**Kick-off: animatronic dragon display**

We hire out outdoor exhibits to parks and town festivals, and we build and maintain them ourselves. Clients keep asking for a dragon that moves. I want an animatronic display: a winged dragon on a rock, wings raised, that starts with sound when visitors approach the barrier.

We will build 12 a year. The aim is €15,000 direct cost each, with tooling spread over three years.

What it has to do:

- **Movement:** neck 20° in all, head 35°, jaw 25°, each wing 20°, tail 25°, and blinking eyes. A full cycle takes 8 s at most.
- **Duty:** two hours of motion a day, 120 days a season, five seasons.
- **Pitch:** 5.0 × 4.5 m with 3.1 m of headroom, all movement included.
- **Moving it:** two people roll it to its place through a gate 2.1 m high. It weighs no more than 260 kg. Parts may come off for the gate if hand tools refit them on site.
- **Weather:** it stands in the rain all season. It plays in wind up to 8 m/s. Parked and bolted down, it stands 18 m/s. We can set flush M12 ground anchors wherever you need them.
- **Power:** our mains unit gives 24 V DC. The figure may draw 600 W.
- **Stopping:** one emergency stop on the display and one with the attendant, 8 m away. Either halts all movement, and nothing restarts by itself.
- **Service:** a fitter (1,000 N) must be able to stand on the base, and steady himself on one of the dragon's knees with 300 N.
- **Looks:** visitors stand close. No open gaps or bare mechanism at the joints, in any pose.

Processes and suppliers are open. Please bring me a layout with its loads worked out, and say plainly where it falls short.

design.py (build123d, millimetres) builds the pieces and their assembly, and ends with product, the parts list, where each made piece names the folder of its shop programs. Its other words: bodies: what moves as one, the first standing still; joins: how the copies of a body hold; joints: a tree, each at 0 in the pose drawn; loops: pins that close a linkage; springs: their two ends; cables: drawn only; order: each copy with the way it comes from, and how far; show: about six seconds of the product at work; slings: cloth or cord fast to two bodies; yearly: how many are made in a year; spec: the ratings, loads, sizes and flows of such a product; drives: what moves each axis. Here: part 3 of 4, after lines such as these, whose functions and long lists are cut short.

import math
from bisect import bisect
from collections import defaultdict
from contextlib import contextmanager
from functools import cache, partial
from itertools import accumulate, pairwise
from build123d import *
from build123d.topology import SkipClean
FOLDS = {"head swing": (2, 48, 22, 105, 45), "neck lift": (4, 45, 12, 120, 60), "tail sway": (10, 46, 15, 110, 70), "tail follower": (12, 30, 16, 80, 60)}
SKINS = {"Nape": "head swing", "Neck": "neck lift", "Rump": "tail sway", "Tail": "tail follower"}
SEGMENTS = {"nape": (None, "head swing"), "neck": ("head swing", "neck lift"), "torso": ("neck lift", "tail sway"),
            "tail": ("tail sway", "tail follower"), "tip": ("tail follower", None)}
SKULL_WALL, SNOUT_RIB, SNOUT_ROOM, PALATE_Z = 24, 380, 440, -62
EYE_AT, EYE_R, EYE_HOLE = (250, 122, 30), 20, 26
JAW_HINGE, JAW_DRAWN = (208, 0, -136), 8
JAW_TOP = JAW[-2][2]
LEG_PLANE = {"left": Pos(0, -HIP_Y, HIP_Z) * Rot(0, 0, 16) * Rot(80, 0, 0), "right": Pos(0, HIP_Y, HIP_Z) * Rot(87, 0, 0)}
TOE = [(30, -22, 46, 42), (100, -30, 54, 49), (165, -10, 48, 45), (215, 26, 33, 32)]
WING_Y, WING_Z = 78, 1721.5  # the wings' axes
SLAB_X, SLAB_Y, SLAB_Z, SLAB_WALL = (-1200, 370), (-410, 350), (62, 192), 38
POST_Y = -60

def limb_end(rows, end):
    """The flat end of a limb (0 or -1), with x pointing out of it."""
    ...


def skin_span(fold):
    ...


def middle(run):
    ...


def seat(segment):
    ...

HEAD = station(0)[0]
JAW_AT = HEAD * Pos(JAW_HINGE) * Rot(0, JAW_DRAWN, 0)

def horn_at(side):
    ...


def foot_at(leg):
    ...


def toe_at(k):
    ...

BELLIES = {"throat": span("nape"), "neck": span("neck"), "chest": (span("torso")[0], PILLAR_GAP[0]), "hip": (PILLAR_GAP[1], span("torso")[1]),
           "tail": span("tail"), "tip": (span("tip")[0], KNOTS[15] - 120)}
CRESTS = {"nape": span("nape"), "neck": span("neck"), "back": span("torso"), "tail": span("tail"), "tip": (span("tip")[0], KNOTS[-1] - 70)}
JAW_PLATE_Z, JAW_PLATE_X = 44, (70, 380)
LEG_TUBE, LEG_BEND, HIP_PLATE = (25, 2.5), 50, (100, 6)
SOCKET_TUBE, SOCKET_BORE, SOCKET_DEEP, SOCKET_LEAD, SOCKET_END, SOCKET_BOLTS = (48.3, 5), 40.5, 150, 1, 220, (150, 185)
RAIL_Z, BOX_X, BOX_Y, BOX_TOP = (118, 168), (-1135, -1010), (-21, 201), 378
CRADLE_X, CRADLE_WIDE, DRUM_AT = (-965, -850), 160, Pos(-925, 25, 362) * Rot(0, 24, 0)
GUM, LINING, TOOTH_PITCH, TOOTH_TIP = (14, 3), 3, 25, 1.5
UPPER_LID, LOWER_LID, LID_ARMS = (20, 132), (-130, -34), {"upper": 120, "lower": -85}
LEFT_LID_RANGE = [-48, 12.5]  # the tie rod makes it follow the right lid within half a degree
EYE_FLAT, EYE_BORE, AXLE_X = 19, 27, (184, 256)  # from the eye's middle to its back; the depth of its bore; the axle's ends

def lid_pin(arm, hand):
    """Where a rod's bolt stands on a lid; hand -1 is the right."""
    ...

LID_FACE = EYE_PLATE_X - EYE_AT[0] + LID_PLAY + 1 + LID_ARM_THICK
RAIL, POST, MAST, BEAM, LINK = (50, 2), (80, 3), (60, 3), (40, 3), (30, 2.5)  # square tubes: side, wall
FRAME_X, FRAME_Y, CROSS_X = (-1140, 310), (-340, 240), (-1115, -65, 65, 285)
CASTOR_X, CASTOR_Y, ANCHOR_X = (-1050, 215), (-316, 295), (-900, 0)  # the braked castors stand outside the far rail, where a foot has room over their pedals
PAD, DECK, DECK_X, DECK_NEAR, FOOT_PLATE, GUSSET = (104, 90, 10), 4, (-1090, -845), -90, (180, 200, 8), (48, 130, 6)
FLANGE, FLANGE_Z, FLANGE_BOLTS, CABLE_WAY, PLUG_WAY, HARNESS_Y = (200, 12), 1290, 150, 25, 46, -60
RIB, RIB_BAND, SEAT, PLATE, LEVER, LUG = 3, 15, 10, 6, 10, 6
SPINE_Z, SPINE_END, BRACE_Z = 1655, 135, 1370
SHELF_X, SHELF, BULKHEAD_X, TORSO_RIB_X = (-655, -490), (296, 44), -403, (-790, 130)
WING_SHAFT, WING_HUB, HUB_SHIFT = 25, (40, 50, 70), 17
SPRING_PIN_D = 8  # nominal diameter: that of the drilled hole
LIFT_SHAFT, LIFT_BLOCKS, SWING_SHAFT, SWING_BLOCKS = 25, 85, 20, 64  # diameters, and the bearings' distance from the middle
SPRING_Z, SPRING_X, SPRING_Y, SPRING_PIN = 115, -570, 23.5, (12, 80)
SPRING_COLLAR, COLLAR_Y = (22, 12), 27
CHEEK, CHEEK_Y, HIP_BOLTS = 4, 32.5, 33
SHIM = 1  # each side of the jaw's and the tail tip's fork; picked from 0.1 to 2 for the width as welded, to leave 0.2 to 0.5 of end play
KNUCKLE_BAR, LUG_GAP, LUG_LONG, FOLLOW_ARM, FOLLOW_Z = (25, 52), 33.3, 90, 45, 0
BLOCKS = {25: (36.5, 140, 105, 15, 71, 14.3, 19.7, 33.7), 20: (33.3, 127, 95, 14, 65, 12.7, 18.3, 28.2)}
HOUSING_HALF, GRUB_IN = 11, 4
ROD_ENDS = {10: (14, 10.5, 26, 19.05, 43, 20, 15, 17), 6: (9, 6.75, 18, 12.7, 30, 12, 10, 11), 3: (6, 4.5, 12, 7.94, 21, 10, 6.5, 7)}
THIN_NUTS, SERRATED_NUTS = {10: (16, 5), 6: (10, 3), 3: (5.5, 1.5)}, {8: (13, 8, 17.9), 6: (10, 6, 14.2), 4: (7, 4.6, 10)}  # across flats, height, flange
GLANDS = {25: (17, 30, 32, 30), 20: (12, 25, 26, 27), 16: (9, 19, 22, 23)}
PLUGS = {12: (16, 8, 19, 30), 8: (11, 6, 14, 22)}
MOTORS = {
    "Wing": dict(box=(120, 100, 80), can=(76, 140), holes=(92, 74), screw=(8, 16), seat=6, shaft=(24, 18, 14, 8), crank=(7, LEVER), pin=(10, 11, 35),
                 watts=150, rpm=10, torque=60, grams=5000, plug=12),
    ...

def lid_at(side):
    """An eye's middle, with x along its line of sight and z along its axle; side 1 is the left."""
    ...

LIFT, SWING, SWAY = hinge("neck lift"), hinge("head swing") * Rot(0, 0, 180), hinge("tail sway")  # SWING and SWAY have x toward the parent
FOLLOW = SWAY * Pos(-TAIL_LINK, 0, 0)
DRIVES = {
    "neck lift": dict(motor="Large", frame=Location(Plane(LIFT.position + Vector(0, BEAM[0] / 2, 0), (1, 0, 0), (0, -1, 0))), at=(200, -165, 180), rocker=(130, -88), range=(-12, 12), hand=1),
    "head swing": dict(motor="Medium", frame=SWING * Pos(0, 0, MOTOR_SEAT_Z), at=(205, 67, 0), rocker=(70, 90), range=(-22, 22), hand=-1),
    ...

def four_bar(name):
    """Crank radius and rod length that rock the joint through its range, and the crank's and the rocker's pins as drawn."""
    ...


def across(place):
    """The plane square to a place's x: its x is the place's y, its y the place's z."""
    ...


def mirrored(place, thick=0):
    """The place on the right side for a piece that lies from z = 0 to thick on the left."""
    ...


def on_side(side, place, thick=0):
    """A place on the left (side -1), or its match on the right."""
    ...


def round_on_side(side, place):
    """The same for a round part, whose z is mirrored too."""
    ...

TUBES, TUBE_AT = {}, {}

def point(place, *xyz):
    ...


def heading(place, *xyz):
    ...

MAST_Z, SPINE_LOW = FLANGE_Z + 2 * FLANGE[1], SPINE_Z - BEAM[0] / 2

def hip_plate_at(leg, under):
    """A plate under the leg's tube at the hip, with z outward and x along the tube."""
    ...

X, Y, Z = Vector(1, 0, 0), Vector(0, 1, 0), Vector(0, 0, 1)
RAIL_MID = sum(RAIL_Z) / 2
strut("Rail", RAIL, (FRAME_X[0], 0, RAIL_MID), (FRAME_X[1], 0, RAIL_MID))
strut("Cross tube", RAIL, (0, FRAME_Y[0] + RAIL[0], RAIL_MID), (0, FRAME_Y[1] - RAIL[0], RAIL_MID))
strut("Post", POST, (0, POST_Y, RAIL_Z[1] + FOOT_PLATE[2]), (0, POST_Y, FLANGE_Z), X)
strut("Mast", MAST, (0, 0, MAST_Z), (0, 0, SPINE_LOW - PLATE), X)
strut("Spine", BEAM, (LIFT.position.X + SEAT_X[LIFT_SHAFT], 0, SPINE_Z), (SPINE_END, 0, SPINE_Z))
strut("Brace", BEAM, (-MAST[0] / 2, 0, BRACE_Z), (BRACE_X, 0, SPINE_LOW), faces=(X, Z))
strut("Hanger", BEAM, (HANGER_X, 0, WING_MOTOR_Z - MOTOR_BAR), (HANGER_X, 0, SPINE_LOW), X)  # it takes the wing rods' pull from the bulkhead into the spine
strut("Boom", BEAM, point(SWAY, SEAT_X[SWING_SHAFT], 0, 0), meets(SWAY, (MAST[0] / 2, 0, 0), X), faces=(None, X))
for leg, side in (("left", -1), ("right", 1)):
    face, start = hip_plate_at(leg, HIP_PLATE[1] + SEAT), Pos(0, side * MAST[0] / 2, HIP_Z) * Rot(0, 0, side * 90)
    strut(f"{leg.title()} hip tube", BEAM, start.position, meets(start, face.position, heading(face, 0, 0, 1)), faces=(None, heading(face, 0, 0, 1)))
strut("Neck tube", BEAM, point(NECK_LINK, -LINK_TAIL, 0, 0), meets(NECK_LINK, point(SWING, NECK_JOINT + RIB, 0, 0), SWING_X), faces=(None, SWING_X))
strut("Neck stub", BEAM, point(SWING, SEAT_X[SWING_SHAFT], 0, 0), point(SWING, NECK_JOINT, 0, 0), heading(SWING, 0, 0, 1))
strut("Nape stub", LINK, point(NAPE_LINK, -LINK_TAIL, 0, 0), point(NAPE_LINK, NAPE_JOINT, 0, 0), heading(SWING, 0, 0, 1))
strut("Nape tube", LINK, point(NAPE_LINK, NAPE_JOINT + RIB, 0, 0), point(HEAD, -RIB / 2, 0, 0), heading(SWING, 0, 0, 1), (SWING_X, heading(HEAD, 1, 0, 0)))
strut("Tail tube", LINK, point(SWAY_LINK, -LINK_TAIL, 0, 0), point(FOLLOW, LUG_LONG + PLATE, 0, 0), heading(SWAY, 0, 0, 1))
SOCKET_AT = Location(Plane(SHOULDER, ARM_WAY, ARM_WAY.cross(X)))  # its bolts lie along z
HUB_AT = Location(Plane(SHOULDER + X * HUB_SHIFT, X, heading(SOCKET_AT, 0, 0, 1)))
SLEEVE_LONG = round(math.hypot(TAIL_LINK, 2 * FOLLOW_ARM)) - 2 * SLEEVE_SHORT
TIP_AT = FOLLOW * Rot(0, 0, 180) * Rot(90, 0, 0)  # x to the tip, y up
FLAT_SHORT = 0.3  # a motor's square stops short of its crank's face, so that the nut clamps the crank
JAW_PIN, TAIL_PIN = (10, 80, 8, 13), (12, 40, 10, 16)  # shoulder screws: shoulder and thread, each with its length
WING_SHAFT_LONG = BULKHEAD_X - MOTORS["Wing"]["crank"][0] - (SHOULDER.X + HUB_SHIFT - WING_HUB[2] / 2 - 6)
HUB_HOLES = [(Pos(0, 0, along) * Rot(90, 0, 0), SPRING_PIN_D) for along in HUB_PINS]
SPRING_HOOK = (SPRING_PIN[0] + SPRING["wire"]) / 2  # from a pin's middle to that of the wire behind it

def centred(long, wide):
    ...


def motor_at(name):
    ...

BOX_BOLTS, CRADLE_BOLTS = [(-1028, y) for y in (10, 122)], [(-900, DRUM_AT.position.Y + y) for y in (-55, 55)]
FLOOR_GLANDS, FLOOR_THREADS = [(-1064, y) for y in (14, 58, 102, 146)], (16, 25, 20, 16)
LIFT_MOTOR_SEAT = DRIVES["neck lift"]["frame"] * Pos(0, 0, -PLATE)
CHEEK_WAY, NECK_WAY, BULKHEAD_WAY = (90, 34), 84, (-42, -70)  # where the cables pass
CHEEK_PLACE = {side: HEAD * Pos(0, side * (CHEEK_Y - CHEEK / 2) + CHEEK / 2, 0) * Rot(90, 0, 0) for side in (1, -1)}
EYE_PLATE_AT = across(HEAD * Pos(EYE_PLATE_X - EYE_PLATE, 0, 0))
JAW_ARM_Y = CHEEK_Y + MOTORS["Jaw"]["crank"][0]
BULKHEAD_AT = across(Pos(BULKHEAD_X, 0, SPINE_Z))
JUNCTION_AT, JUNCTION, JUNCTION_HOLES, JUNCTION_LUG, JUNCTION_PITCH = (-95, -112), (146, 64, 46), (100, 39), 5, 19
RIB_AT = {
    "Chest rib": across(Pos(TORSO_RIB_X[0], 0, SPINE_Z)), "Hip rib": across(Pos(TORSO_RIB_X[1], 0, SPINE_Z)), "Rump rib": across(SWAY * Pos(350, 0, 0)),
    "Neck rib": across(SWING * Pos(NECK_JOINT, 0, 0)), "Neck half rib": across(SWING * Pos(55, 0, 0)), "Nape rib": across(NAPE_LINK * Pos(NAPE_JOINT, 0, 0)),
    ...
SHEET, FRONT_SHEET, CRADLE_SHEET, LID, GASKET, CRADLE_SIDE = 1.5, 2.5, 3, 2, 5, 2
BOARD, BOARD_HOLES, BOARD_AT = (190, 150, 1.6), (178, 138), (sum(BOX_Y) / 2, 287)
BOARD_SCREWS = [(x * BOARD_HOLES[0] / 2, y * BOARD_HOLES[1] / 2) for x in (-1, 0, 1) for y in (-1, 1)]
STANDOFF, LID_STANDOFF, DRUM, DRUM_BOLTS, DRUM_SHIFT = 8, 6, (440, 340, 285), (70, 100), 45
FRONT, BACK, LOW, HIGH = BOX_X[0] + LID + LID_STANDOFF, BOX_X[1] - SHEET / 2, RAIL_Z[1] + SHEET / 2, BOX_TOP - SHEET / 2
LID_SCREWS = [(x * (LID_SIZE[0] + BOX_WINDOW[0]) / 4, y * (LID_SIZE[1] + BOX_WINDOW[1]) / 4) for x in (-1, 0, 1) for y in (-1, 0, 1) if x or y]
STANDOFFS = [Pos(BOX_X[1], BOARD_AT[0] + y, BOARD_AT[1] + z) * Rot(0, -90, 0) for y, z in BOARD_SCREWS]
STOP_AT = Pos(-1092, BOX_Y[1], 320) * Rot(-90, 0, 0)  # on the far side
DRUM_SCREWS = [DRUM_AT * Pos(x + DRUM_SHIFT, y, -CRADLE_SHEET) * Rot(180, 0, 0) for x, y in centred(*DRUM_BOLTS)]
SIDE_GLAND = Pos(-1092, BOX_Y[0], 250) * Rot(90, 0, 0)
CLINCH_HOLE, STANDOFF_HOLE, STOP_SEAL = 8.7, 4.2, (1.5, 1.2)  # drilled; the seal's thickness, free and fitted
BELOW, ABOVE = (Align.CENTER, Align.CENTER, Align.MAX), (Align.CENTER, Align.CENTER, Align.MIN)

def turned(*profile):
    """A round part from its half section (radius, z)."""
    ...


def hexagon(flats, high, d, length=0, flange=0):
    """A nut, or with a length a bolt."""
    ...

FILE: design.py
def gear_motor(size):
    """The gearbox's face lies on z = 0, the can at -x."""
    motor = MOTORS[size]
    (long, wide, high), (can, can_long), (thread, _) = motor["box"], motor["can"], motor["screw"]
    with BuildPart() as case:
        with BuildSketch():
            RectangleRounded(long, wide, thread)
        extrude(amount=-0.75 * high)
        Cylinder(0.44 * wide, high, align=BELOW)  # the worm wheel's cover, with the park switch
        with Locations(Pos(-0.3 * long, 0, -high / 2) * Rot(0, -90, 0)):
            Cylinder(can / 2, can_long + 0.2 * long, align=ABOVE)
        chamfer(case.edges().filter_by(GeomType.CIRCLE).sort_by(Axis.X)[0], can / 10)
        Cylinder(motor["shaft"][0] / 2 + 0.05, 0.6 * high, align=BELOW, mode=Mode.SUBTRACT)
        with GridLocations(*motor["holes"], 2, 2):
            Cylinder(thread / 2, 2 * thread, align=BELOW, mode=Mode.SUBTRACT)
        with Locations((0, 0, -high)):
            Cylinder(motor["plug"] / 2, PLUGS[motor["plug"]][1] + 1, align=ABOVE, mode=Mode.SUBTRACT)  # the keyed socket
    return case.part


def motor_plug(d):
    """An angled plug with its coupling nut; the cable leaves along x."""
    across_nut, thread, level, reach = PLUGS[d]
    with BuildPart() as plug:
        add(turned((0, -thread), (d / 2, -thread), (d / 2, 0), (across_nut / 2, 0), (across_nut / 2, thread + 2), (0.44 * across_nut, thread + 2),
                   (0.44 * across_nut, level + 0.44 * across_nut), (0, level + 0.44 * across_nut)))
        with Locations(Pos(0, 0, level) * Rot(0, 90, 0)):
            Cylinder(0.38 * across_nut, reach, align=ABOVE)
    return plug.part


def stud_top(size):
    motor = MOTORS[size]
    return motor["seat"] + sum(motor["crank"]) + SERRATED_NUTS[motor["shaft"][3]][1] + 0.4


def motor_shaft(size):
    motor = MOTORS[size]
    (shoulder, seat_d, flats, stud), low = motor["shaft"], motor["seat"] + motor["crank"][0]
    high, deep = low + motor["crank"][1] - FLAT_SHORT, 0.6 * motor["box"][2] - 0.1
    with BuildPart() as piece:
        add(turned((0, -deep), (shoulder / 2, -deep), (shoulder / 2, low), (seat_d / 2, low), (seat_d / 2, high), (stud / 2, high), (stud / 2, stud_top(size)), (0, stud_top(size))))
        with Locations((0, 0, low)), PolarLocations(flats / 2 + 5, 4):
            Box(10, seat_d, high - low, align=ABOVE, mode=Mode.SUBTRACT)
    return piece.part


CASTOR_D = 80  # wheel diameter
CASTOR_W = 30  # tread width
CASTOR_H = 108  # total height, floor to plate top
CASTOR_PL = 100  # plate length
CASTOR_PW = 85  # plate width
CASTOR_PT = 3  # plate thickness
CASTOR_HX = 80  # bolt holes apart, along the plate's length
CASTOR_HY = 60  # bolt holes apart, along its width
CASTOR_HOLE = 9  # bolt hole
CASTOR_OFF = 36  # axle behind the swivel axis
CASTOR_HUB = 40  # hub length, between the fork's legs
CASTOR_AXLE = 10  # axle bolt
CASTOR_T = 2.5  # fork sheet thickness
CASTOR_RACE = 64  # diameter of the swivel bearing
CASTOR_RH = 10  # height of the swivel bearing


def make_castor_plate():
    with BuildPart() as plate:
        with Locations((0, 0, -CASTOR_PT / 2)):
            Box(CASTOR_PL, CASTOR_PW, CASTOR_PT)
        fillet(plate.edges().filter_by(Axis.Z), 2.5 * CASTOR_PT)
        with GridLocations(CASTOR_HX, CASTOR_HY, 2, 2):
            Hole(CASTOR_HOLE / 2)
        with Locations((0, 0, -CASTOR_PT)):  # upper ball race
            Cone(0.36 * CASTOR_RACE, 0.46 * CASTOR_RACE, 0.45 * CASTOR_RH, rotation=(180, 0, 0), align=(Align.CENTER, Align.CENTER, Align.MIN))
        floor = CASTOR_PT + CASTOR_RH + CASTOR_T
        with Locations((0, 0, -floor / 2 - 0.2)):  # king pin, riveted under the fork
            Cylinder(CASTOR_AXLE / 2 + 1, floor + 0.4 - CASTOR_PT)
        with Locations((0, 0, -floor - 0.2)):
            Cone(0.8 * CASTOR_AXLE + 1, 0.6 * CASTOR_AXLE, 0.3 * CASTOR_AXLE, rotation=(180, 0, 0), align=(Align.CENTER, Align.CENTER, Align.MIN))
        Cylinder(0.8 * CASTOR_AXLE, CASTOR_PT, mode=Mode.SUBTRACT)  # the pin's head lies sunk in the plate
    return plate.part


def make_castor_fork(braked):
    top, axle = -CASTOR_PT - CASTOR_RH, CASTOR_D / 2 - CASTOR_H
    with BuildPart() as fork:
        with BuildSketch(Plane.YZ):  # bent sheet: a crown and two legs
            with Locations((0, top - CASTOR_H)):
                RectangleRounded(CASTOR_HUB + 2 * CASTOR_T, 2 * CASTOR_H, 2.5 * CASTOR_T)
                RectangleRounded(CASTOR_HUB, 2 * CASTOR_H - 2 * CASTOR_T, 1.5 * CASTOR_T, mode=Mode.SUBTRACT)
        extrude(amount=2 * CASTOR_D, both=True)
        with BuildSketch(Plane.XZ):  # outline from the side
            with Locations((-CASTOR_OFF, axle)):
                Circle(1.3 * CASTOR_AXLE)
            with Locations((0, top - CASTOR_RH / 2)):
                Rectangle(CASTOR_RACE, CASTOR_RH)
            if braked:
                with Locations((-CASTOR_OFF - 0.2 * CASTOR_D, axle + 0.49 * CASTOR_D + 6)):
                    Circle(5)
            make_hull()
        extrude(amount=CASTOR_D, both=True, mode=Mode.INTERSECT)
        if braked:
            with Locations((-CASTOR_RACE / 2 - CASTOR_D, 0, top)):  # the crown is open above the pedal
                Box(2 * CASTOR_D, CASTOR_HUB, 6 * CASTOR_T, mode=Mode.SUBTRACT)
        with Locations((0, 0, top)):  # lower ball race
            Cone(CASTOR_RACE / 2, 0.46 * CASTOR_RACE, 0.5 * CASTOR_RH, align=(Align.CENTER, Align.CENTER, Align.MIN))
        with Locations((0, 0, top)):
            Cylinder(CASTOR_AXLE / 2 + 1.1, 3 * CASTOR_RH, mode=Mode.SUBTRACT)
        with Locations(Location((-CASTOR_OFF, 0, axle), (90, 0, 0))):
            Cylinder(CASTOR_AXLE / 2, CASTOR_HUB + 2 * CASTOR_T + 1.6 * CASTOR_AXLE)
        for side in (-1, 1):  # bolt head and nut
            with BuildSketch(Plane((-CASTOR_OFF, side * (CASTOR_HUB / 2 + CASTOR_T), axle), (1, 0, 0), (0, side, 0))):
                RegularPolygon(0.8 * CASTOR_AXLE, 6, major_radius=False)
            extrude(amount=0.65 * CASTOR_AXLE)
        if braked:
            with Locations(Location((-CASTOR_OFF - 0.2 * CASTOR_D, 0, axle + 0.49 * CASTOR_D + 6), (90, 0, 0))):
                Cylinder(2.5, CASTOR_HUB + 2 * CASTOR_T + 2)  # the pedal's rivet
    return fork.part


def make_castor_wheel():
    with BuildPart() as wheel:
        with Locations(Location((-CASTOR_OFF, 0, CASTOR_D / 2 - CASTOR_H), (90, 0, 0))):
            Cylinder(CASTOR_D / 2, CASTOR_W)
        fillet(wheel.edges().filter_by(GeomType.CIRCLE), 0.16 * CASTOR_W)
        for side in (-1, 1):
            with Locations(Location((-CASTOR_OFF, side * CASTOR_W / 2, CASTOR_D / 2 - CASTOR_H), (90, 0, 0))):
                Cylinder(0.38 * CASTOR_D, 0.06 * CASTOR_W, mode=Mode.SUBTRACT)  # the rim lies in from the tread
                Cylinder(0.33 * CASTOR_D, 0.6 * CASTOR_W, mode=Mode.SUBTRACT)
        with Locations(Location((-CASTOR_OFF, 0, CASTOR_D / 2 - CASTOR_H), (90, 0, 0))):
            Cylinder(0.9 * CASTOR_AXLE + 2, CASTOR_HUB - 0.4)
            Cylinder(CASTOR_AXLE / 2 + 0.1, 2 * CASTOR_HUB, mode=Mode.SUBTRACT)
    return wheel.part


def make_castor_pedal():
    x, z = -CASTOR_OFF - 0.2 * CASTOR_D, 0.99 * CASTOR_D - CASTOR_H + 6  # its rivet in the fork
    tip = -CASTOR_OFF - CASTOR_D / 2 - 22.7
    with BuildPart() as pedal:
        with BuildSketch(Plane.XZ):
            with Locations((x, z)):
                Circle(4)
            with Locations((x - 0.18 * CASTOR_D, z - 2)):
                Circle(1.3)
            make_hull()
        extrude(amount=CASTOR_HUB / 2 - 0.4, both=True)
        with BuildSketch(Plane.XZ):  # tread plate for the foot
            with Locations((x - 0.18 * CASTOR_D, z - 2), (tip, z - 0.1 * CASTOR_D)):
                Circle(1.3)
            make_hull()
        extrude(amount=CASTOR_HUB / 2 - 0.4, both=True)
        with Locations(Location((x, 0, z), (90, 0, 0))):
            Cylinder(2.6, 2 * CASTOR_HUB, mode=Mode.SUBTRACT)
    return pedal.part


SPRING_PIN_L = 40  # length
SPRING_PIN_WALL = 1.5  # wall thickness
SPRING_PIN_CHAMFER = 1.8  # length of the tapered ends
SPRING_PIN_SLOT = 0.96  # slot width, fitted


def make_spring_pin_pin():
    with BuildPart() as pin:
        with Locations((0, 0, -SPRING_PIN_L / 2)):
            Cylinder(SPRING_PIN_D / 2, SPRING_PIN_L)
            chamfer(pin.edges().filter_by(GeomType.CIRCLE), SPRING_PIN_CHAMFER, 0.5 * SPRING_PIN_WALL)
            Cylinder(SPRING_PIN_D / 2 - SPRING_PIN_WALL, SPRING_PIN_L, mode=Mode.SUBTRACT)
        with Locations((0, -SPRING_PIN_D / 2, -SPRING_PIN_L / 2)):
            Box(SPRING_PIN_SLOT, SPRING_PIN_D, SPRING_PIN_L, mode=Mode.SUBTRACT)
    return pin.part


DRUM_CAP = (95, 22)  # radius, and height over the rim


def drum():
    low, high, tall = DRUM[0] / 2, DRUM[1] / 2, DRUM[2]
    wall = lambda z: low + (high - low) * max(z - 70, 0) / (tall - 70)
    bands = [p for z in (62, 128, 205) for p in ((wall(z) + 4, z - 10), (wall(z) - 5, z), (wall(z) + 2, z + 6))]
    with BuildPart() as case:
        add(turned((0, 0), (low - 14, 0), (low, 14), *bands, (high, tall - 12), (high - 12, tall), (high - 34, tall), (high - 40, tall - 14), (DRUM_CAP[0] + 8, tall - 18),
                   (DRUM_CAP[0], tall + DRUM_CAP[1] - 8), (DRUM_CAP[0] - 10, tall + DRUM_CAP[1]), (0, tall + DRUM_CAP[1])))
        with Locations((DRUM_SHIFT, 0, 0)), GridLocations(*DRUM_BOLTS, 2, 2):
            Cylinder(4, 16, align=ABOVE, mode=Mode.SUBTRACT)
    return case.part


SENSOR_R, SENSOR_LONG = 45, 290


def sensor():
    end = [(0, 0), (SENSOR_R - 14, 0), (SENSOR_R, 12), (SENSOR_R, 38), (SENSOR_R - 16, 52), (13, 58)]
    head = [(13, SENSOR_LONG - 118), (26, SENSOR_LONG - 106), (SENSOR_R - 16, SENSOR_LONG - 52)]
    return turned(*end, *head, *[(r, SENSOR_LONG - z) for r, z in end[-3::-1]])


def stop_button():
    return turned((0, -47), (10, -47), (10, -13), (11, -13), (11, 0), (15, 0), (15, 11), (9, 11), (9, 20), (20, 22), (20, 33), (12, 38), (0, 39))


def gland(d):
    bore, flats, _, high = GLANDS[d]
    with BuildPart() as body:
        add(hexagon(flats, 6, d, 9))
        add(turned((0, 6), (0.48 * flats, 6), (0.48 * flats, high - 7), (bore / 2 + 2, high), (0, high)))
        Hole(bore / 2)
    return body.part


RING_HOLE = 6.4  # hole in the ring
RING_B = 12  # ring's outer diameter
RING_T = 1  # ring thickness
RING_F = 13  # from the stud's axis to the sleeve
RING_H = 13.5  # sleeve length
RING_BARREL = 5.6  # barrel's outer diameter; its bore is BARREL - 2 T
RING_BARRELL = 6.2  # barrel length
RING_SLEEVE = 6.7  # sleeve diameter before crimping


def make_ring_terminal():
    with BuildPart() as terminal:
        with BuildSketch():
            Circle(RING_B / 2)
            with Locations((RING_F / 2 - 0.1, 0)):
                Rectangle(RING_F - 0.2, 0.85 * RING_BARREL)  # the neck, which runs into the barrel
            Circle(RING_HOLE / 2, mode=Mode.SUBTRACT)
        extrude(amount=RING_T)
        with BuildSketch(Plane.YZ.offset(RING_F - 0.8)):
            with Locations((0, RING_BARREL / 2)):
                Circle(RING_BARREL / 2)
                Circle(RING_BARREL / 2 - RING_T, mode=Mode.SUBTRACT)
        extrude(amount=RING_BARRELL)
    return terminal.part


def make_ring_sleeve():
    with BuildPart() as sleeve:
        with BuildSketch(Plane.YZ.offset(RING_F)):
            with Locations((0, RING_BARREL / 2)):
                Circle(RING_SLEEVE / 2)
                Circle(RING_BARREL / 2 + 0.03, mode=Mode.SUBTRACT)
        extrude(amount=RING_H)
        fillet(sleeve.edges().filter_by(GeomType.CIRCLE).group_by(Axis.X)[-1].sort_by(SortBy.RADIUS)[-1], 0.2)
    return sleeve.part


def cable_tie(section, bundle):
    """Drawn closed round a square tube and the cables under it."""
    side, wall = section
    with BuildPart() as tie:
        for grown, mode in ((1.2, Mode.ADD), (0, Mode.SUBTRACT)):
            with BuildSketch():
                RectangleRounded(side + 2 * grown, side + 2 * grown, 1.5 * wall + grown)
                with Locations((0, -side / 2)):
                    RectangleRounded(bundle[0] + 2 * grown, 2 * (bundle[1] + grown), 3 + grown)
            extrude(amount=2.4, both=True, mode=mode)
        with Locations((-side / 2 - 3.5, 0, 0)):
            Box(5, 8, 8)
    return tie.part


SUPPLY_PLUG, HARNESS_PLUG, HARNESS_SOCKET = (17, 80), (20, 62), (30, 12)  # radius and length; the socket's thread and its length


def round_plug(radius, long, thread=0, deep=0):
    """A straight plug with its coupling ring at z = 0."""
    mouth = [(0, deep + 1), (thread / 2, deep + 1), (thread / 2, 0)] if thread else [(0, 0)]
    return turned(*mouth, (radius, 0), (radius, 22), (radius - 3, 22), (radius - 3, long - 18), (radius - 8, long), (0, long))


JUNCTION_GLAND, HARNESS_OFF = (15, 14), Vector(30, 0, 24)  # diameter and height; where the harness's socket stands on the lower wall


def junction_box():
    """It stands on z = 0, with the motors' glands on its lid and the harness's socket toward +y."""
    long, wide, high = JUNCTION
    with BuildPart() as box:
        with BuildSketch():
            RectangleRounded(long, wide, 5)
        extrude(amount=high)
        with BuildSketch():
            with Locations((0, -JUNCTION_HOLES[1])), GridLocations(JUNCTION_HOLES[0], 0, 2, 1):
                RectangleRounded(12, 18, 3)
                Circle(1.7, mode=Mode.SUBTRACT)
        extrude(amount=JUNCTION_LUG)
        with Locations((0, 0, high)), GridLocations(JUNCTION_PITCH, 0, len(DRIVES), 1):
            Cylinder(JUNCTION_GLAND[0] / 2, JUNCTION_GLAND[1], align=ABOVE)
        with Locations(Pos(HARNESS_OFF + Y * wide / 2) * Rot(-90, 0, 0)):
            Cylinder(HARNESS_SOCKET[0] / 2, HARNESS_SOCKET[1], align=ABOVE)
    return box.part


STATION, STATION_ENTRY = (68, 53), (13.5, 24)  # width and height of the box; height and length of its gland
START_OFF = 40  # from the stop button to the start button, by which the box is longer than wide


def stop_station():
    with BuildPart() as station_box:
        with BuildSketch():
            with Locations((-START_OFF / 2, 0)):
                RectangleRounded(STATION[0] + START_OFF, STATION[0], 6)
        extrude(amount=STATION[1])
        add(Pos(0, 0, STATION[1]) * turned((0, 0), (15, 0), (15, 11), (9, 11), (9, 20), (20, 22), (20, 33), (12, 38), (0, 39)))
        with Locations((-START_OFF, 0, STATION[1])):
            Cylinder(14.5, 6, align=ABOVE)  # the start button
        with Locations(Pos(STATION[0] / 2, 0, STATION_ENTRY[0]) * Rot(0, 90, 0)):
            Cylinder(12, STATION_ENTRY[1], align=ABOVE)
    return station_box.part


# ---------------------------------------------------------------- the figure, in the order in which it is put together

AT, BODIES, JOINS, JOINTS, LOOPS, PIECES = defaultdict(list), defaultdict(list), [], [], [], {}
ORDER, GROUPS, FAR = [], [], 1500


def xyz(vector):
    return [round(value, 4) for value in vector]


def ax(place, name):
    """One of a place's axes, such as "z" or "-x"."""
    return heading(place, *[(letter == name[-1]) * (1 - 2 * (name[0] == "-")) for letter in "xyz"])


def step(names, way=None):
    """way: where it comes from; several moves lead from its place outward, and the last of them goes on until it is clear."""
    if isinstance(way, list):
        how = {"path": [xyz(move) for move in way[:-1] + [way[-1].normalized() * FAR]]}
    else:
        how = {"from": xyz(way.normalized()), "travel": round(way.length) if way.length > 2 else FAR} if way else {}
    (GROUPS[-1] if GROUPS else ORDER).append({"put": names, **how})


def copy_of(name, place, body, **joins):
    AT[name].append(Location(place) if isinstance(place, Plane) else place)
    copy = f"{name}-{len(AT[name])}"
    BODIES[body].append(copy)
    JOINS.extend([copy, other, kind] for kind, others in joins.items() for other in ([others] if isinstance(others, str) else others))
    return copy


def put(name, place, way=None, body="frame", **joins):
    step([copy := copy_of(name, place, body, **joins)], way)
    return copy


def put_all(name, places, way, body="frame", **joins):
    """way: a direction for all of them, or the name of each one's own axis and how far it goes in."""
    if isinstance(way, tuple):
        return [put(name, place, ax(place, way[0]) * way[1], body, **joins) for place in places]
    step(names := [copy_of(name, place, body, **joins) for place in places], way)
    return names


@contextmanager
def aside(name, way):
    """What is put inside is built on the bench, and then brought on as one."""
    GROUPS.append(steps := [])
    yield
    GROUPS.pop()
    (GROUPS[-1] if GROUPS else ORDER).append({"group": name, "steps": steps})
    step(["@" + name], way)


def pivot(name, on, moves, place, way=1, **more):
    JOINTS.append({"name": name, "type": "hinge", "on": on, "moves": moves, "at": xyz(place.position), "axis": xyz(ax(place, "z") * way), **more})


def put_tube(name, way=None, body="frame", shift=Pos(0, 0, 0), **joins):
    return put(name, shift * TUBE_AT[name], way, body, **joins)


def put_rib(name, way, body="frame", **joins):
    return put(name, RIB_AT[name], ax(RIB_AT[name], way), body, **joins)


FLIP = Rot(180, 0, 0)
BLOCK_NAMES = {25: "Large", 20: "Small"}


def grub(d, place, bore, body):
    put(f"Grub screw M{d}", place * Rot(0, -90, 0) * Pos(0, 0, bore / 2 + d), ax(place, "-x") * 3 * d, body)


def pillow_blocks(places, ways, bore, body, link):
    """Slides pillow blocks onto a shaft, and locks their inner rings to it."""
    size = BLOCK_NAMES[bore]
    for place, way in zip(places, ways):
        step([copy_of(f"{size} pillow block", place, body), copy_of(f"{size} bearing ring", place, link)], way)
        grub(6, place * Pos(0, 0, BLOCKS[bore][6] - GRUB_IN), bore, link)


def block_bolts(places, bore, body):
    high, _, apart, foot, *_ = BLOCKS[bore]
    put_all("Block bolt", [place * Pos(high - foot, side * apart / 2, 0) * Rot(0, -90, 0) for place in places for side in (1, -1)], ("z", 30), body)


def grommet(place, panel, body="frame", **joins):
    put(f"Grommet {panel}", place, ax(place, "z") * (panel + 4), body, **joins)


def pair(frame, apart):
    return [frame * Pos(0, 0, apart), frame * FLIP * Pos(0, 0, apart)]


ROD_ENGAGED, RODS = 1.5, {}  # in diameters

def connecting_rod(name, title, pin, ends, way, sleeved=False):
    """A threaded rod with two rod ends, whose length sets the middle of the stroke; ends: for each, the face that its pin stands on, and the pin's body."""
    d, spacer, _ = pin
    wide, *_, long, _, _, _ = ROD_ENDS[d]
    up, rod = ax(ends[0][0], "z"), f"{name} rod"
    middles = [point(face, 0, 0, spacer + wide / 2) for face, _ in ends]
    eyes = [Location(Plane(a, b - a, up)) for a, b in (middles, middles[::-1])]
    between = (middles[1] - middles[0]).length
    RODS[title] = d, round(between - 2 * (long - ROD_ENGAGED * d))
    with aside(rod, way):
        put(title, Location(Plane((middles[0] + middles[1]) / 2, z_dir=ax(eyes[0], "x"))) * Pos(0, 0, RODS[title][1] / 2), body=rod)
        if sleeved:
            short = (between - SLEEVE_LONG) / 2
            put("Follower sleeve", eyes[0] * Pos(short, 0, 0), ax(eyes[0], "-x"), rod)
            put_all(f"Thin nut M{d}", [across(eye * Pos(short - THIN_NUTS[d][1], 0, 0)) for eye in eyes], ("-z", 4 * d), rod)
        for eye, (_, body) in zip(eyes, ends):
            put(f"Thin nut M{d}", across(eye * Pos(long, 0, 0)), ax(eye, "-x") * 4 * d, rod)
            step([copy_of(f"Rod end M{d}", eye, rod), copy_of(f"Rod end ball M{d}", eye, body)], ax(eye, "-x") * 4 * d)
    pivot(rod, ends[0][1], rod, eyes[0])
    LOOPS.append({"between": [rod, ends[1][1]], "at": xyz(middles[1]), "axis": xyz(up)})


def rod_pin(pin, face, body, way, lowered=False, wing=False):
    """A spacer is slid under the rod end's ball, and a bolt goes through both, with threadlocker. Among ribs the spacer is first lowered beside the ball."""
    d, spacer, length = pin
    put("Wing spacer" if wing else f"Spacer M{d}", face, [way * 3 * d, ax(face, "z")] if lowered else way * 3 * d, body)
    put(f"Rod bolt M{d}", face * Pos(0, 0, spacer + ROD_ENDS[d][0]), ax(face, "z") * (length + 2), body)


MOTOR_OF, SLINGS = {}, []
PLUG_TURN = {"neck lift": -90, "head swing": 60, "jaw": 180, "eyelids": 180, "left wing": 0, "right wing": 0, "tail sway": 180}  # the way that each motor's cable leaves


def plug_at(name):
    motor = MOTORS[DRIVES[name]["motor"]]
    return DRIVES[name]["frame"] * motor_at(name) * Pos(0, 0, -motor["seat"] - motor["box"][2]) * Rot(0, 0, PLUG_TURN[name]) * FLIP


def crank_drive(name, title, parent, link, motor_way, rod_way):
    """Motor, crank and rod of one axis. The motor turns one way only; its screws and the crank's nut go on with threadlocker."""
    drive = DRIVES[name]
    size, frame, hand, body = drive["motor"], drive["frame"], drive["hand"], f"{name} crank"
    motor, at = MOTORS[size], frame * motor_at(name)
    (low, thick), stud, up = motor["crank"], motor["shaft"][3], ax(frame, "z")
    throw, _, crank_pin, rocker = four_bar(name)
    arm = crank_pin - Vector(drive["at"][:2])
    turn = frame * Pos(motor_at(name).position) * Rot(0, 0, hand * math.degrees(math.atan2(arm.Y, arm.X)))
    MOTOR_OF[name] = [copy_of(f"{size} motor", at * Pos(0, 0, -motor["seat"]), parent), copy_of(f"{size} motor shaft", turn * Pos(0, 0, -motor["seat"]), body)]
    step(MOTOR_OF[name], [-up * (stud_top(size) + 1), *motor_way])
    put_all(f"{size} motor screw", [at * Pos(x, y, 0) for x, y in centred(*motor["holes"])], up * (motor["screw"][1] + 2), parent)
    put(f"Motor plug M{motor['plug']}", plug_at(name), -up * motor["plug"], parent)
    put(f"{title} crank", turn * Pos(0, 0, low), up * 2 * stud, body)
    put(f"Serrated nut M{stud}", turn * Pos(0, 0, low + thick), up * 1.5 * stud, body)
    pivot(name, parent, link, frame, hand, range=list(drive["range"]))  # the crank's dead centres lie 0.4 to 0.7 degrees beyond this range
    pivot(body, parent, body, turn)
    ends = [(turn * Pos(throw, 0, low + thick), body), (frame * Pos(rocker.X, hand * rocker.Y, low + thick), link)]
    connecting_rod(name, f"{title} rod", motor["pin"], ends, rod_way)
    for (face, owner), (other, _), hub in zip(ends, ends[::-1], (turn, frame)):
        outward = (point(face, 0, 0, -low - thick) - hub.position).normalized()
        rod_pin(motor["pin"], face, owner, ((face.position - other.position).normalized() + outward * 0.15).normalized(), owner == "head swing crank", size == "Wing")


def rocker_at(name):
    return DRIVES[name]["frame"] * Pos(0, 0, MOTORS[DRIVES[name]["motor"]]["crank"][0])


# The base: welded, then castors, rock slab, driver box and drum.
near_rail = put_tube("Rail", shift=Pos(0, FRAME_Y[0] + RAIL[0] / 2, 0))
crosses = [put_tube("Cross tube", Y, shift=Pos(x, 0, 0), weld=near_rail) for x in CROSS_X]
far_rail = put_tube("Rail", Y, shift=Pos(0, FRAME_Y[1] - RAIL[0] / 2, 0), weld=crosses)
for x in CASTOR_X:
    put("Castor pad", Pos(x, CASTOR_Y[0], CASTOR_H), -Z, weld=near_rail)
    put("Outrigger", Pos(x, CASTOR_Y[1], CASTOR_H), -Z, weld=far_rail)
for y, turn, rail in zip(FRAME_Y, (-90, 90), (near_rail, far_rail)):
    put_all("Anchor foot", [Pos(x, y, 0) * Rot(0, 0, turn) for x in ANCHOR_X], ("x", 100), weld=rail)
put("Deck", Pos(0, 0, RAIL_Z[1] - DECK), Z, weld=[far_rail, crosses[0]])
put("Foot plate", Pos(0, POST_Y, RAIL_Z[1]), Z, weld=crosses[1:3])
put_tube("Post", Z, weld="Foot plate-1")
put_all("Gusset", [Pos(0, POST_Y, RAIL_Z[1] + FOOT_PLATE[2]) * Rot(0, 0, turn) * Pos(POST[0] / 2, GUSSET[2] / 2, 0) * Rot(90, 0, 0) for turn in range(0, 360, 90)],
        ("x", 200), weld=["Post-1", "Foot plate-1"])
FLANGE_AT = Pos(0, POST_Y / 2, FLANGE_Z)
put("Flange", FLANGE_AT, Z, weld="Post-1")
grommet(Pos(0, POST_Y, RAIL_Z[1]) * FLIP, FOOT_PLATE[2], press="Foot plate-1")
# The far pair of castors is braked: the pedal latches, and locks wheel and swivel.
PEDAL_RIVET, PEDAL_TRAVEL = Pos(-52, 0, -22.8) * Rot(90, 0, 0), 15
for (x, end), (y, side, kind) in [(a, b) for a in zip(CASTOR_X, ("front", "rear")) for b in zip(CASTOR_Y, ("near", "far"), ("Castor", "Braked castor"))]:
    castor, fork, wheel, pedal = Pos(x, y, CASTOR_H), f"{side} {end} castor", f"{side} {end} wheel", f"{end} brake"
    parts = [("plate", "frame"), ("fork", fork), ("wheel", wheel), ("pedal", pedal)][:3 + (side == "far")]
    step([copy_of(f"{kind} {part}", castor, body) for part, body in parts], -Z * 200)
    pivot(fork, "frame", fork, castor)
    pivot(wheel, fork, wheel, castor * Pos(-CASTOR_OFF, 0, CASTOR_D / 2 - CASTOR_H) * Rot(90, 0, 0))
    if side == "far":
        pivot(pedal, fork, pedal, castor * PEDAL_RIVET, range=[0, PEDAL_TRAVEL], holds_by=BODIES[pedal] + BODIES[fork])
    put_all("Castor screw", [castor * Pos(x, y, -CASTOR_PT) * FLIP for x, y in centred(CASTOR_HX, CASTOR_HY)], -Z * 25)
LEAD_TIE = Location(Plane((CROSS_X[2], -200, RAIL_MID), X, -Y))
ORDER.append({"put": [copy_of("Long cable tie", LEAD_TIE, "frame", tie=crosses[2])], "in_place": "tied"})
put("Tread", Pos(0, 0, RAIL_Z[1]), Z, glue=[near_rail, far_rail, crosses[0]])
put("Rear tread", Pos(0, 0, RAIL_Z[1]), Z, glue=[far_rail, *crosses[1:]])
put("Rock slab", Pos(0, 0, 0), [Z * 300, Y * -POST_Y / 2, Z], glue=["Tread-1", "Rear tread-1", near_rail, far_rail])
put(f"Gland M{CABLE_WAY}", Pos(0, HARNESS_Y, FLANGE_Z + FLANGE[1]), Z * 20)  # it holds the harness, which hangs in the post


def in_box(x):
    """A plane across the driver box, centred on the board, whose z points out at the lid."""
    return Location(Plane((x, *BOARD_AT), -Y, -X))


def put_gland(d, place, inward):
    put(f"Gland M{d}", place, ax(place, "z") * 40)
    put(f"Gland nut M{d}", place * FLIP * Pos(0, 0, SHEET), [ax(place, "-z") * inward, -X])


# The driver box is welded tight all round, and its inserts are blind. The lid comes off above the slab, and bares the fuses and terminals.
BOARD_PLACE, EARTH_AT = in_box(BOX_X[1] - STANDOFF), Pos(-1102, 178, RAIL_Z[1] + SHEET) * Rot(0, 0, -90)
EARTH_WASHER = (6.4, 12, 1.6)
EARTH_RING = EARTH_AT * Pos(0, 0, EARTH_WASHER[2])
with aside("driver box", Z):
    tray = put("Box tray", Pos(0, 0, 0))
    put_all("Blind clinch nut", [Pos(x, y, RAIL_Z[1] + SHEET) for x, y in BOX_BOLTS], [Z * 20, -X], press=tray)
    put_all("Standoff", STANDOFFS, X * 20, press=tray)
    put("Earth stud", EARTH_AT, [Z * 5, -X], weld=tray)  # left bare round it
    sides = [put(f"Box {name} side", Plane.XZ.offset(-y), way, weld=tray) for name, y, way in (("near", BOX_Y[0] + SHEET, -Y), ("far", BOX_Y[1], Y))]
    with aside("box front", -X):
        front = put("Box front", in_box(FRONT), weld=[tray, *sides])
        put_all("Lid standoff", [in_box(FRONT) * Pos(x, y, 0) for x, y in LID_SCREWS], X * 20, press=front)
    put("Earth washer", EARTH_AT, [Z * 60, -X])
    step([copy_of(name, EARTH_RING, "frame") for name in ("Earth terminal", "Earth sleeve")], [Z * 60, -X])
    put("Serrated nut M6", EARTH_RING * Pos(0, 0, RING_T), [Z * 60, -X])
    for (x, y), d in zip(FLOOR_GLANDS, FLOOR_THREADS):
        put_gland(d, Pos(x, y, RAIL_Z[1]) * FLIP, 60)
    put("Driver board", BOARD_PLACE, -X)
    put_all("Box screw", [BOARD_PLACE * Pos(x, y, BOARD[2]) for x, y in BOARD_SCREWS], -X)
    put("Stop button seal", STOP_AT, Y * 20)
    put("Stop button", STOP_AT * Pos(0, 0, STOP_SEAL[1]), Y * 80)
    put("Stop button nut", STOP_AT * FLIP * Pos(0, 0, SHEET), [-Y * 60, -X])
    put_gland(16, SIDE_GLAND, 30)
    put("Box gasket", in_box(FRONT - FRONT_SHEET), -X, glue=front)
    with aside("box lid", -X):
        put("Vent patch", in_box(BOX_X[0] + LID) * FLIP, X, glue=put("Box lid", in_box(BOX_X[0] + LID)))
    put_all("Box screw", [in_box(BOX_X[0]) * Pos(x, y, 0) for x, y in LID_SCREWS], -X * 30)
with aside("drum", Z):
    put("Cradle", Pos(0, 0, 0))
    put_all("Clinch nut", [Pos(x, y, RAIL_Z[1] + CRADLE_SHEET) for x, y in CRADLE_BOLTS], Z * 20, press="Cradle-1")
    for side in (1, -1):
        put("Cradle side", Plane.XZ.offset(-DRUM_AT.position.Y - side * (CRADLE_WIDE / 2 - 8) - CRADLE_SIDE / 2), Y * side, weld="Cradle-1")
    put("Drum", DRUM_AT, ax(DRUM_AT, "z"))
    put_all("Drum screw", DRUM_SCREWS, [ax(DRUM_AT, "-z") * 20, ax(DRUM_AT, "x")])
put_all("Deck screw", [Pos(x, y, RAIL_Z[1] - DECK) * FLIP for x, y in BOX_BOLTS + CRADLE_BOLTS], -Z)
SENSOR_AT = Location(Plane((-1091, -117, SLAB_Z[1] + SENSOR_R), z_dir=(212, -164, 0)))
put("Sensor", SENSOR_AT, [Z * 5, -Y - X], rests="Rock slab-1")
SUPPLY_AT, STATION_AT = Location(Plane((250, 545, SUPPLY_PLUG[0]), z_dir=X)), Pos(-620, 540, 0) * Rot(0, 0, -90)
put("Supply plug", SUPPLY_AT, Y)
put("Stop station", STATION_AT, Y)

# The torso's frame, welded on the bench and bolted to the post.
LEG_SIDES = {"left": -1, "right": 1}
with aside("torso frame", Z):
    spine = put_tube("Spine")
    put("Bulkhead", BULKHEAD_AT, -X, weld=spine)
    put_tube("Hanger", -Z, weld=[spine, "Bulkhead-1"])
    put_rib("Chest rib", "-z", weld=spine)
    put_rib("Hip rib", "z", weld=spine)
    put("Lift seat", Location(Plane(LIFT.position + X * BLOCKS[LIFT_SHAFT][0], Z, X)), -X, weld=spine)
    put_all("Shelf", [Pos(x, 0, SPINE_Z + BEAM[0] / 2) * Rot(0, 0, 90) for x in SHELF_X], Z, weld=spine)
    SPRING_ENDS = [Location(Plane((x, 0, LIFT.position.Z), X, -Y)) for x in (LIFT.position.X, SPRING_X)]
    put("Wing stop", Plane((BULKHEAD_X - MOTORS["Wing"]["crank"][0] - LEVER, 0, WING_Z), Y, X), -Z, weld=spine)
    put("Spring post", SPRING_ENDS[1] * Pos(0, 0, -LEVER / 2), Z, weld=spine)
    put("Spring pin", SPRING_ENDS[1] * Pos(0, SPRING_Z, 0), -Y, weld="Spring post-1")
    put("Lift motor seat", LIFT_MOTOR_SEAT, Y, weld=spine)
    mast = put_tube("Mast", -Z, weld=put("Mast cap", Pos(0, 0, SPINE_LOW - PLATE), -Z, weld=spine))
    put_tube("Brace", -Y, weld=[mast, spine])
    put("Mast flange", FLANGE_AT * Pos(0, 0, FLANGE[1]), -Z, weld=mast)
    boom = put_tube("Boom", ax(SWAY, "-x"), weld=mast)
    put_rib("Rump rib", "-z", weld=boom)
    put("Swing seat", across(SWAY * Pos(BLOCKS[SWING_SHAFT][0], 0, 0)), ax(SWAY, "-x"), weld=boom)
    put("Swing motor seat", DRIVES["tail sway"]["frame"] * Pos(0, 0, -PLATE), ax(SWAY, "-y"), weld=boom)
    put("Follower anchor", SWAY * Pos(0, 0, FOLLOW_Z), ax(SWAY, "y"), weld=boom)
    for leg, side in LEG_SIDES.items():
        put("Hip seat", hip_plate_at(leg, HIP_PLATE[1] + SEAT), Y * side, weld=put_tube(f"{leg.title()} hip tube", Y * side, weld=mast))
put_all("Flange bolt", [FLANGE_AT * Pos(x, y, 2 * FLANGE[1]) for x, y in centred(FLANGE_BOLTS, FLANGE_BOLTS)], Z * 60)
put_all("Flange nut", [FLANGE_AT * Pos(x, y, 0) * FLIP for x, y in centred(FLANGE_BOLTS, FLANGE_BOLTS)], -Z * 40)
grommet(BULKHEAD_AT * Pos(*BULKHEAD_WAY, PLATE), PLATE, press="Bulkhead-1")
TIE_X = (-527, -725)
ORDER.append({"put": [copy_of("Cable tie", across(Pos(x, 0, SPINE_Z)), "frame", tie=spine) for x in TIE_X], "in_place": "tied"})
JUNCTION_PLACE = RIB_AT["Hip rib"] * Pos(*JUNCTION_AT, 0) * FLIP
HARNESS_AT = JUNCTION_PLACE * Pos(HARNESS_OFF + Y * JUNCTION[1] / 2) * Rot(-90, 0, 0)
put("Junction box", JUNCTION_PLACE, [-X * 20, -Y])
put_all("Terminal screw", [JUNCTION_PLACE * Pos(side * JUNCTION_HOLES[0] / 2, -JUNCTION_HOLES[1], JUNCTION_LUG) for side in (1, -1)], [-X * 80, Z])
put("Harness plug", HARNESS_AT, ax(HARNESS_AT, "z") * (HARNESS_SOCKET[1] + 2))

# The wings' shafts and drives.
for wing, side in LEG_SIDES.items():
    name, own = f"{wing} wing", partial(on_side, side)
    arm = rocker_at(name) * Rot(0, 0, DRIVES[name]["hand"] * DRIVES[name]["rocker"][1])
    blocks = [Location(Plane((x, side * WING_Y, WING_Z), -Z, X)) for x in SHELF_X]
    with aside(f"{name} root", Z):
        axle = put("Wing shaft", arm * Pos(0, 0, WING_SHAFT_LONG / 2), body=name)
        socket = put("Wing socket", own(SOCKET_AT), ax(own(SOCKET_AT), "x"), name, weld=put("Wing hub", own(HUB_AT), -X, name, weld=axle))
        put_all("Socket nut M8", [round_on_side(side, SOCKET_AT * Pos(along, 0, -SOCKET_TUBE[0] / 2) * FLIP) for along in SOCKET_BOLTS], ("z", 20), name, weld=socket)
        pillow_blocks(blocks, [X, X], WING_SHAFT, "frame", name)
        with aside(f"{name} rocker", X):
            hub = put("Rocker hub", arm * Pos(0, 0, LEVER), -X, name, weld=put("Wing rocker", arm, body=name))
        put_all("Hub pin", [arm * Pos(0, 0, LEVER) * place * Pos(0, 0, SPRING_PIN_L / 2) for place, _ in HUB_HOLES], ("z", 50), name, press=[hub, axle])
    block_bolts(blocks, WING_SHAFT, "frame")
    crank_drive(name, "Wing", "frame", name, [Y * side], Y * side)

# The neck: a link on the lift shaft, which two springs help to carry.
LIFT_AXLE = Location(Plane(LIFT.position, X, -Y))
with aside("neck", -X):
    link = put_tube("Neck tube", body="neck")
    put("Lift shaft", LIFT_AXLE, Y, "neck", weld=link)
    put("Lift rocker", rocker_at("neck lift"), -Z, "neck", weld=link)
    put("Spring lever", SPRING_ENDS[0] * Pos(0, 0, -LEVER / 2), Z, "neck", weld=link)
    put("Spring pin", SPRING_ENDS[0] * Pos(0, SPRING_Z, 0), -Y, "neck", weld="Spring lever-1")
    stub = put_tube("Neck stub", ax(SWING, "-x"), "neck", weld=put_rib("Neck rib", "-z", "neck", weld=link))
    put_rib("Neck half rib", "-z", "neck", weld=stub)
    put("Swing seat", across(SWING * Pos(BLOCKS[SWING_SHAFT][0], 0, 0)), ax(SWING, "-x"), "neck", weld=stub)
    put("Swing motor seat", DRIVES["head swing"]["frame"] * Pos(0, 0, -PLATE), ax(SWING, "-y"), "neck", weld=stub)
    for side in (1, -1):
        grommet(RIB_AT["Neck rib"] * Pos(0, side * NECK_WAY, RIB), RIB, "neck", press="Neck rib-1")
    pillow_blocks(pair(LIFT_AXLE, LIFT_BLOCKS), [-Y, Y], LIFT_SHAFT, "frame", "neck")
block_bolts(pair(LIFT_AXLE, LIFT_BLOCKS), LIFT_SHAFT, "frame")
crank_drive("neck lift", "Neck", "frame", "neck", [Y], [-Y * 30, X * 120, -Y])
SPRINGS = []
for y in (SPRING_Y, -SPRING_Y):
    front, rear = (point(end, way * SPRING_HOOK, SPRING_Z, y) for end, way in zip(SPRING_ENDS, (-1, 1)))
    out = Y * math.copysign(1, -y)
    place = Plane(front, Z, X) if y > 0 else Plane(rear, Z, -X)  # it is passed back through the chest rib, and hooked over its pins from above
    SPRINGS.append({"copy": put("Spring", place, [Z * 24, -X * 240, Z]), "from": ["neck", xyz(front)], "to": ["frame", xyz(rear)]})
    for end, body, way in zip(SPRING_ENDS, ("neck", "frame"), (1, -1)):
        put("Spring collar", collar := Location(Plane(point(end, 0, SPRING_Z, math.copysign(COLLAR_Y, y)), X * way, out)), out * 16, body)
        grub(6, collar * Pos(0, 0, SPRING_COLLAR[1] / 2), SPRING_PIN[0], body)

# The head: two cheek plates carry the jaw and its motor, and a plate across them the eyes. The motor works the right lid, and a crossed rod the left.
AHEAD, SIDE, UP = (ax(HEAD, name) for name in "xyz")


def sideways(x, y, z, frame=HEAD):
    """A place in the head whose z points out to the side on which it lies."""
    return frame * Pos(x, y, z) * Rot(-math.copysign(90, y), 0, 0)


with aside("head", ax(SWING, "-x")):
    link = put_tube("Nape stub", body="head")
    put("Swing shaft", SWING, ax(SWING, "z"), "head", weld=link)
    put("Swing rocker", rocker_at("head swing"), ax(SWING, "-y"), "head", weld=link)
    put_rib("Skull rib", "z", "head", weld=put_tube("Nape tube", ax(SWING, "-x"), "head", weld=put_rib("Nape rib", "z", "head", weld=link)))
    cheeks = [put(name, CHEEK_PLACE[side], SIDE * side, "head", weld="Skull rib-1") for name, side in (("Left cheek", 1), ("Right cheek", -1))]
    put_rib("Snout rib", "z", "head", weld=cheeks)
    eye_plate = put("Eye plate", EYE_PLATE_AT, UP, "head", weld=cheeks)
    axles = put_all("Eyelid shaft", [lid_at(side) * Pos(0, 0, sum(AXLE_X) / 2 - EYE_AT[0]) for side in (-1, 1)], AHEAD, "head", weld=eye_plate)
    for side, plate_copy in zip((1, -1), cheeks):
        put("Jaw bush", sideways(JAW_HINGE[0], side * CHEEK_Y, JAW_HINGE[2]), SIDE * side, "head", press=plate_copy)
    grommet(sideways(CHEEK_WAY[0], -CHEEK_Y, CHEEK_WAY[1]), CHEEK, "head", press=cheeks[1])
    with aside("jaw", -UP):
        arms = [put(name, JAW_AT * Pos(0, y, 0) * Rot(90, 0, 0), SIDE, "jaw", weld=plate_copy) for plate_copy in [put("Jaw plate", JAW_AT * Pos(0, 0, JAW_PLATE_Z), body="jaw")]
                for name, y in (("Right jaw arm", -JAW_ARM_Y), ("Left jaw arm", JAW_ARM_Y + PLATE))]
    put_all("Jaw shim", [sideways(0, side * (JAW_ARM_Y - SHIM), 0, JAW_AT) for side in (1, -1)], -UP, "jaw")
    put("Jaw pin", sideways(0, JAW_PIN[1] - JAW_ARM_Y, 0, JAW_AT), SIDE, "jaw")
    put("Serrated nut M8", sideways(0, -JAW_ARM_Y - PLATE, 0, JAW_AT), -SIDE, "jaw")
    crank_drive("jaw", "Jaw", "head", "jaw", [UP], SIDE)
    lid_faces = {}
    for (title, side, body, arms), axle in zip((("Right", -1, "eyelids", LID_ARMS), ("Left", 1, "left eyelid", ["upper"])), axles):
        with aside(f"{body} with eye", AHEAD * 80):
            lid, eye = put(f"{title} eyelid", lid_at(side), body=body), put("Eye", lid_at(side), -UP, "head", glue=axle)
        put("Lower eyelid", lid_at(side) * Rot(90 - 90 * side, 0, 0), -UP * 40, "head", glue=eye)
        lid_faces.update({(side, arm): (lid_at(side) * Pos(*lid_pin(arm, side), LID_FACE), body) for arm in arms})
        put_all("Lid insert", [lid_faces[side, arm][0] for arm in arms], AHEAD * 10, body, press=lid)
    tie = [lid_faces[-1, "lower"], lid_faces[1, "upper"]]
    connecting_rod("lid tie", "Lid tie rod", MOTORS["Eyelid"]["pin"], tie, (tie[0][0].position - tie[1][0].position).normalized())
    for face, body in tie:
        rod_pin(MOTORS["Eyelid"]["pin"], face, body, UP * math.copysign(1, (face.position - lid_at(1).position).dot(UP)))
    crank_drive("eyelids", "Eyelid", "head", "eyelids", [-SIDE], UP)
    pivot("left eyelid", "head", "left eyelid", lid_at(1), range=LEFT_LID_RANGE)
    pillow_blocks(pair(SWING, SWING_BLOCKS), [ax(SWING, "z"), ax(SWING, "-z")], SWING_SHAFT, "neck", "head")
block_bolts(pair(SWING, SWING_BLOCKS), SWING_SHAFT, "neck")
crank_drive("head swing", "Head", "neck", "head", [ax(SWING, "-y")], ax(SWING, "-y"))

# The tail: a driven link, and a tip that a crossed rod curls the same way.
BEHIND, TAIL_UP, TIP_LINK = ax(SWAY, "-x"), ax(SWAY, "z"), FOLLOW * Rot(0, 0, 180)
with aside("tail", BEHIND):
    link = put_tube("Tail tube", body="tail")
    put("Swing shaft", SWAY, TAIL_UP, "tail", weld=link)
    put("Swing rocker", rocker_at("tail sway"), ax(SWAY, "-y"), "tail", weld=link)
    for name in ("First", "Second", "Third"):
        put_rib(f"{name} tail rib", "-z", "tail", weld=link)
    put("Upper lug", FOLLOW * Pos(0, 0, LUG_GAP / 2), BEHIND, "tail", weld="Third tail rib-1")
    put("Lower lug", FOLLOW * Pos(0, 0, -LUG_GAP / 2 - SEAT), BEHIND, "tail", weld="Third tail rib-1")
    pillow_blocks(pair(SWAY, SWING_BLOCKS), [TAIL_UP, -TAIL_UP], SWING_SHAFT, "frame", "tail")
block_bolts(pair(SWAY, SWING_BLOCKS), SWING_SHAFT, "frame")
crank_drive("tail sway", "Tail", "frame", "tail", [ax(SWAY, "-y")], ax(SWAY, "-y"))
follower = [(frame * Pos(0, FOLLOW_ARM, FOLLOW_Z + LEVER), body) for frame, body in ((SWAY, "frame"), (TIP_LINK, "tail tip"))]
connecting_rod("follower", "Follower rod", MOTORS["Medium"]["pin"], follower, [TAIL_UP * 3 - ax(SWAY, "y") * 2, follower[1][0].position - follower[0][0].position], True)
rod_pin(MOTORS["Medium"]["pin"], *follower[0], ax(SWAY, "y"))
with aside("tail tip", BEHIND):
    knuckle = put("Knuckle", TIP_LINK, body="tail tip")
    put("Follower lever", TIP_LINK * Pos(0, 0, FOLLOW_Z), ax(TIP_LINK, "y"), "tail tip", weld=knuckle)
    with aside("tip tube", BEHIND):
        link = put("Tip tube", TIP_AT, body="tail tip", weld=knuckle)
        for name, way in (("Second", "-z"), ("First", "-z"), ("Third", "z")):
            put_rib(f"{name} tip rib", way, "tail tip", weld=link)
    put_all("Tail bush", pair(FOLLOW, KNUCKLE_BAR[0] / 2), ("z", 30), "tail tip", press=knuckle)
put_all("Tail shim", pair(FOLLOW, LUG_GAP / 2 - SHIM), -ax(TIP_LINK, "y"), "tail")
put("Tail pin", FOLLOW * Pos(0, 0, TAIL_PIN[1] - LUG_GAP / 2), TAIL_UP, "tail")
put("Thin nut M10", FOLLOW * Pos(0, 0, -LUG_GAP / 2 - SEAT) * FLIP, -TAIL_UP, "tail")
pivot("tail follower", "tail", "tail tip", FOLLOW, range=[-FOLDS["tail follower"][2], FOLDS["tail follower"][2]])
rod_pin(MOTORS["Medium"]["pin"], *follower[1], ax(TIP_LINK, "y"))

# The hide, glued to the ribs from the tail forward; plates and spikes cover its seams. As on all such figures, it is slit to reach a drive, and glued shut again.
put("Pillar far", Pos(0, POST_Y, 0), Y, glue=["Post-1", "Rock slab-1"])
HIDE = {"tip": ("tail tip", ["First tip rib", "Second tip rib", "Third tip rib"], ["tip"], "tip"),
        "tail": ("tail", ["First tail rib", "Second tail rib", "Third tail rib"], ["tail"], "tail"),
        "torso": ("frame", ["Chest rib", "Bulkhead", "Hip rib", "Rump rib"], ["chest", "hip"], "back"),
        "neck": ("neck", ["Neck rib"], ["neck"], "neck"),
        "nape": ("head", ["Nape rib", "Skull rib"], ["throat"], "nape")}
STRIPS = {}  # each segment's plates and spikes
for segment, (body, ribs, bellies, spikes) in HIDE.items():
    halves = []
    for half, way in (("right", "-y"), ("left", "y")):
        halves.append(put(f"{segment.title()} {half}", seat(segment), ax(seat(segment), way), body, glue=[f"{name}-1" for name in ribs] + halves))
    if segment == "torso":
        for (wing, side), socket in zip(LEG_SIDES.items(), ("Wing socket-1", "Wing socket-2")):
            boot = put(f"{wing.title()} wing boot", on_side(side, across(SOCKET_AT)), ax(on_side(side, SOCKET_AT), "x") * 200, glue=[f"Torso {wing}-1", socket])
            SLINGS.append([boot, "frame", f"{wing} wing"])
    STRIPS[segment] = [put(name.capitalize(), middle(run), ax(middle(run), way) * 60, body, glue=halves)
                       for name, run, way in [*((f"{name} plates", BELLIES[name], "-z") for name in bellies), (f"{spikes} spikes", CRESTS[spikes], "z")]]
JOINS.append(["Neck right-1", "Neck half rib-1", "glue"])
for title, fold in SKINS.items():
    before, behind = (next(segment for segment, ends in SEGMENTS.items() if ends[k] == fold) for k in (1, 0))
    place, body, halves = middle(skin_span(fold)), HIDE[before][0], []
    for half, way in (("right", "-y"), ("left", "y")):
        halves.append(put(f"{title} skin {half}", place, ax(place, way), body, glue=[f"{segment.title()} {half}-1" for segment in (before, behind)]))
    plates = put(f"{title} skin plates", place, ax(place, "-z") * 60, body, glue=[*halves, STRIPS[before][-2], STRIPS[behind][0]])
    spikes = put(f"{title} skin spikes", place, ax(place, "z") * 60, body, glue=[*halves, STRIPS[before][-1], STRIPS[behind][-1]])
    SLINGS += [[copy, body, HIDE[behind][0]] for copy in (*halves, plates, spikes)]
put("Pillar near", Pos(0, POST_Y, 0), -Y, glue=["Pillar far-1", "Rock slab-1"])

halves = []
for half, side in (("right", -1), ("left", 1)):
    halves.append(put(f"Skull {half}", HEAD, SIDE * side, "head", glue=["Snout rib-1", eye_plate, f"Nape {half}-1", *halves]))
    horn = HEAD * (horn_at(1) if side > 0 else mirrored(horn_at(1)))
    put(f"{half.title()} horn", horn, ax(horn, "x") * 200, "head", glue=halves[-1])
BEDDED = 0.3  # how far glued strips are pressed into the foam
roof, floor = HEAD * Pos(0, 0, PALATE_Z + BEDDED) * FLIP, JAW_AT * Pos(0, 0, JAW_TOP - BEDDED)
put("Palate", roof, ax(HEAD, "x"), "head", glue=halves)
put("Upper teeth", roof, ax(HEAD, "x"), "head", glue=halves)
put("Lower jaw", JAW_AT, ax(JAW_AT, "-z"), "jaw", glue="Jaw plate-1")
with aside("tongue", SIDE):
    put("Tongue", floor * Pos(0, 0, LINING - 0.2), ax(floor, "z"), "jaw", glue=put("Mouth floor", floor, None, "jaw", glue="Lower jaw-1"))
put("Lower teeth", floor, ax(JAW_AT, "x"), "jaw", glue="Lower jaw-1")

# The legs are fixed: foam halves on a bent tube.
for leg, side in LEG_SIDES.items():
    title, plane, hip = leg.title(), LEG_PLANE[leg], hip_plate_at(leg, HIP_PLATE[1])
    out = ax(hip, "z")
    with aside(f"{leg} leg", out):
        bone = put(f"{title} leg tube", plane)
        put("Hip plate", hip, -out, weld=bone)
        inner = put(f"{title} leg inner", plane, -out, glue=bone)
    put_all("Short flange bolt", [hip * Pos(0, way * HIP_BOLTS, HIP_PLATE[1]) for way in (1, -1)], out * 40)
    outer = put(f"{title} leg outer", plane, out, glue=[inner, bone])
    with aside(f"{leg} foot", Y * side):
        foot = put("Foot", foot_at(leg), glue=[inner, outer])
        put_all("Claw", [foot_at(leg) * toe_at(k) * limb_end(TOE, -1) for k in (-1, 0, 1)], ("x", 60), glue=foot)
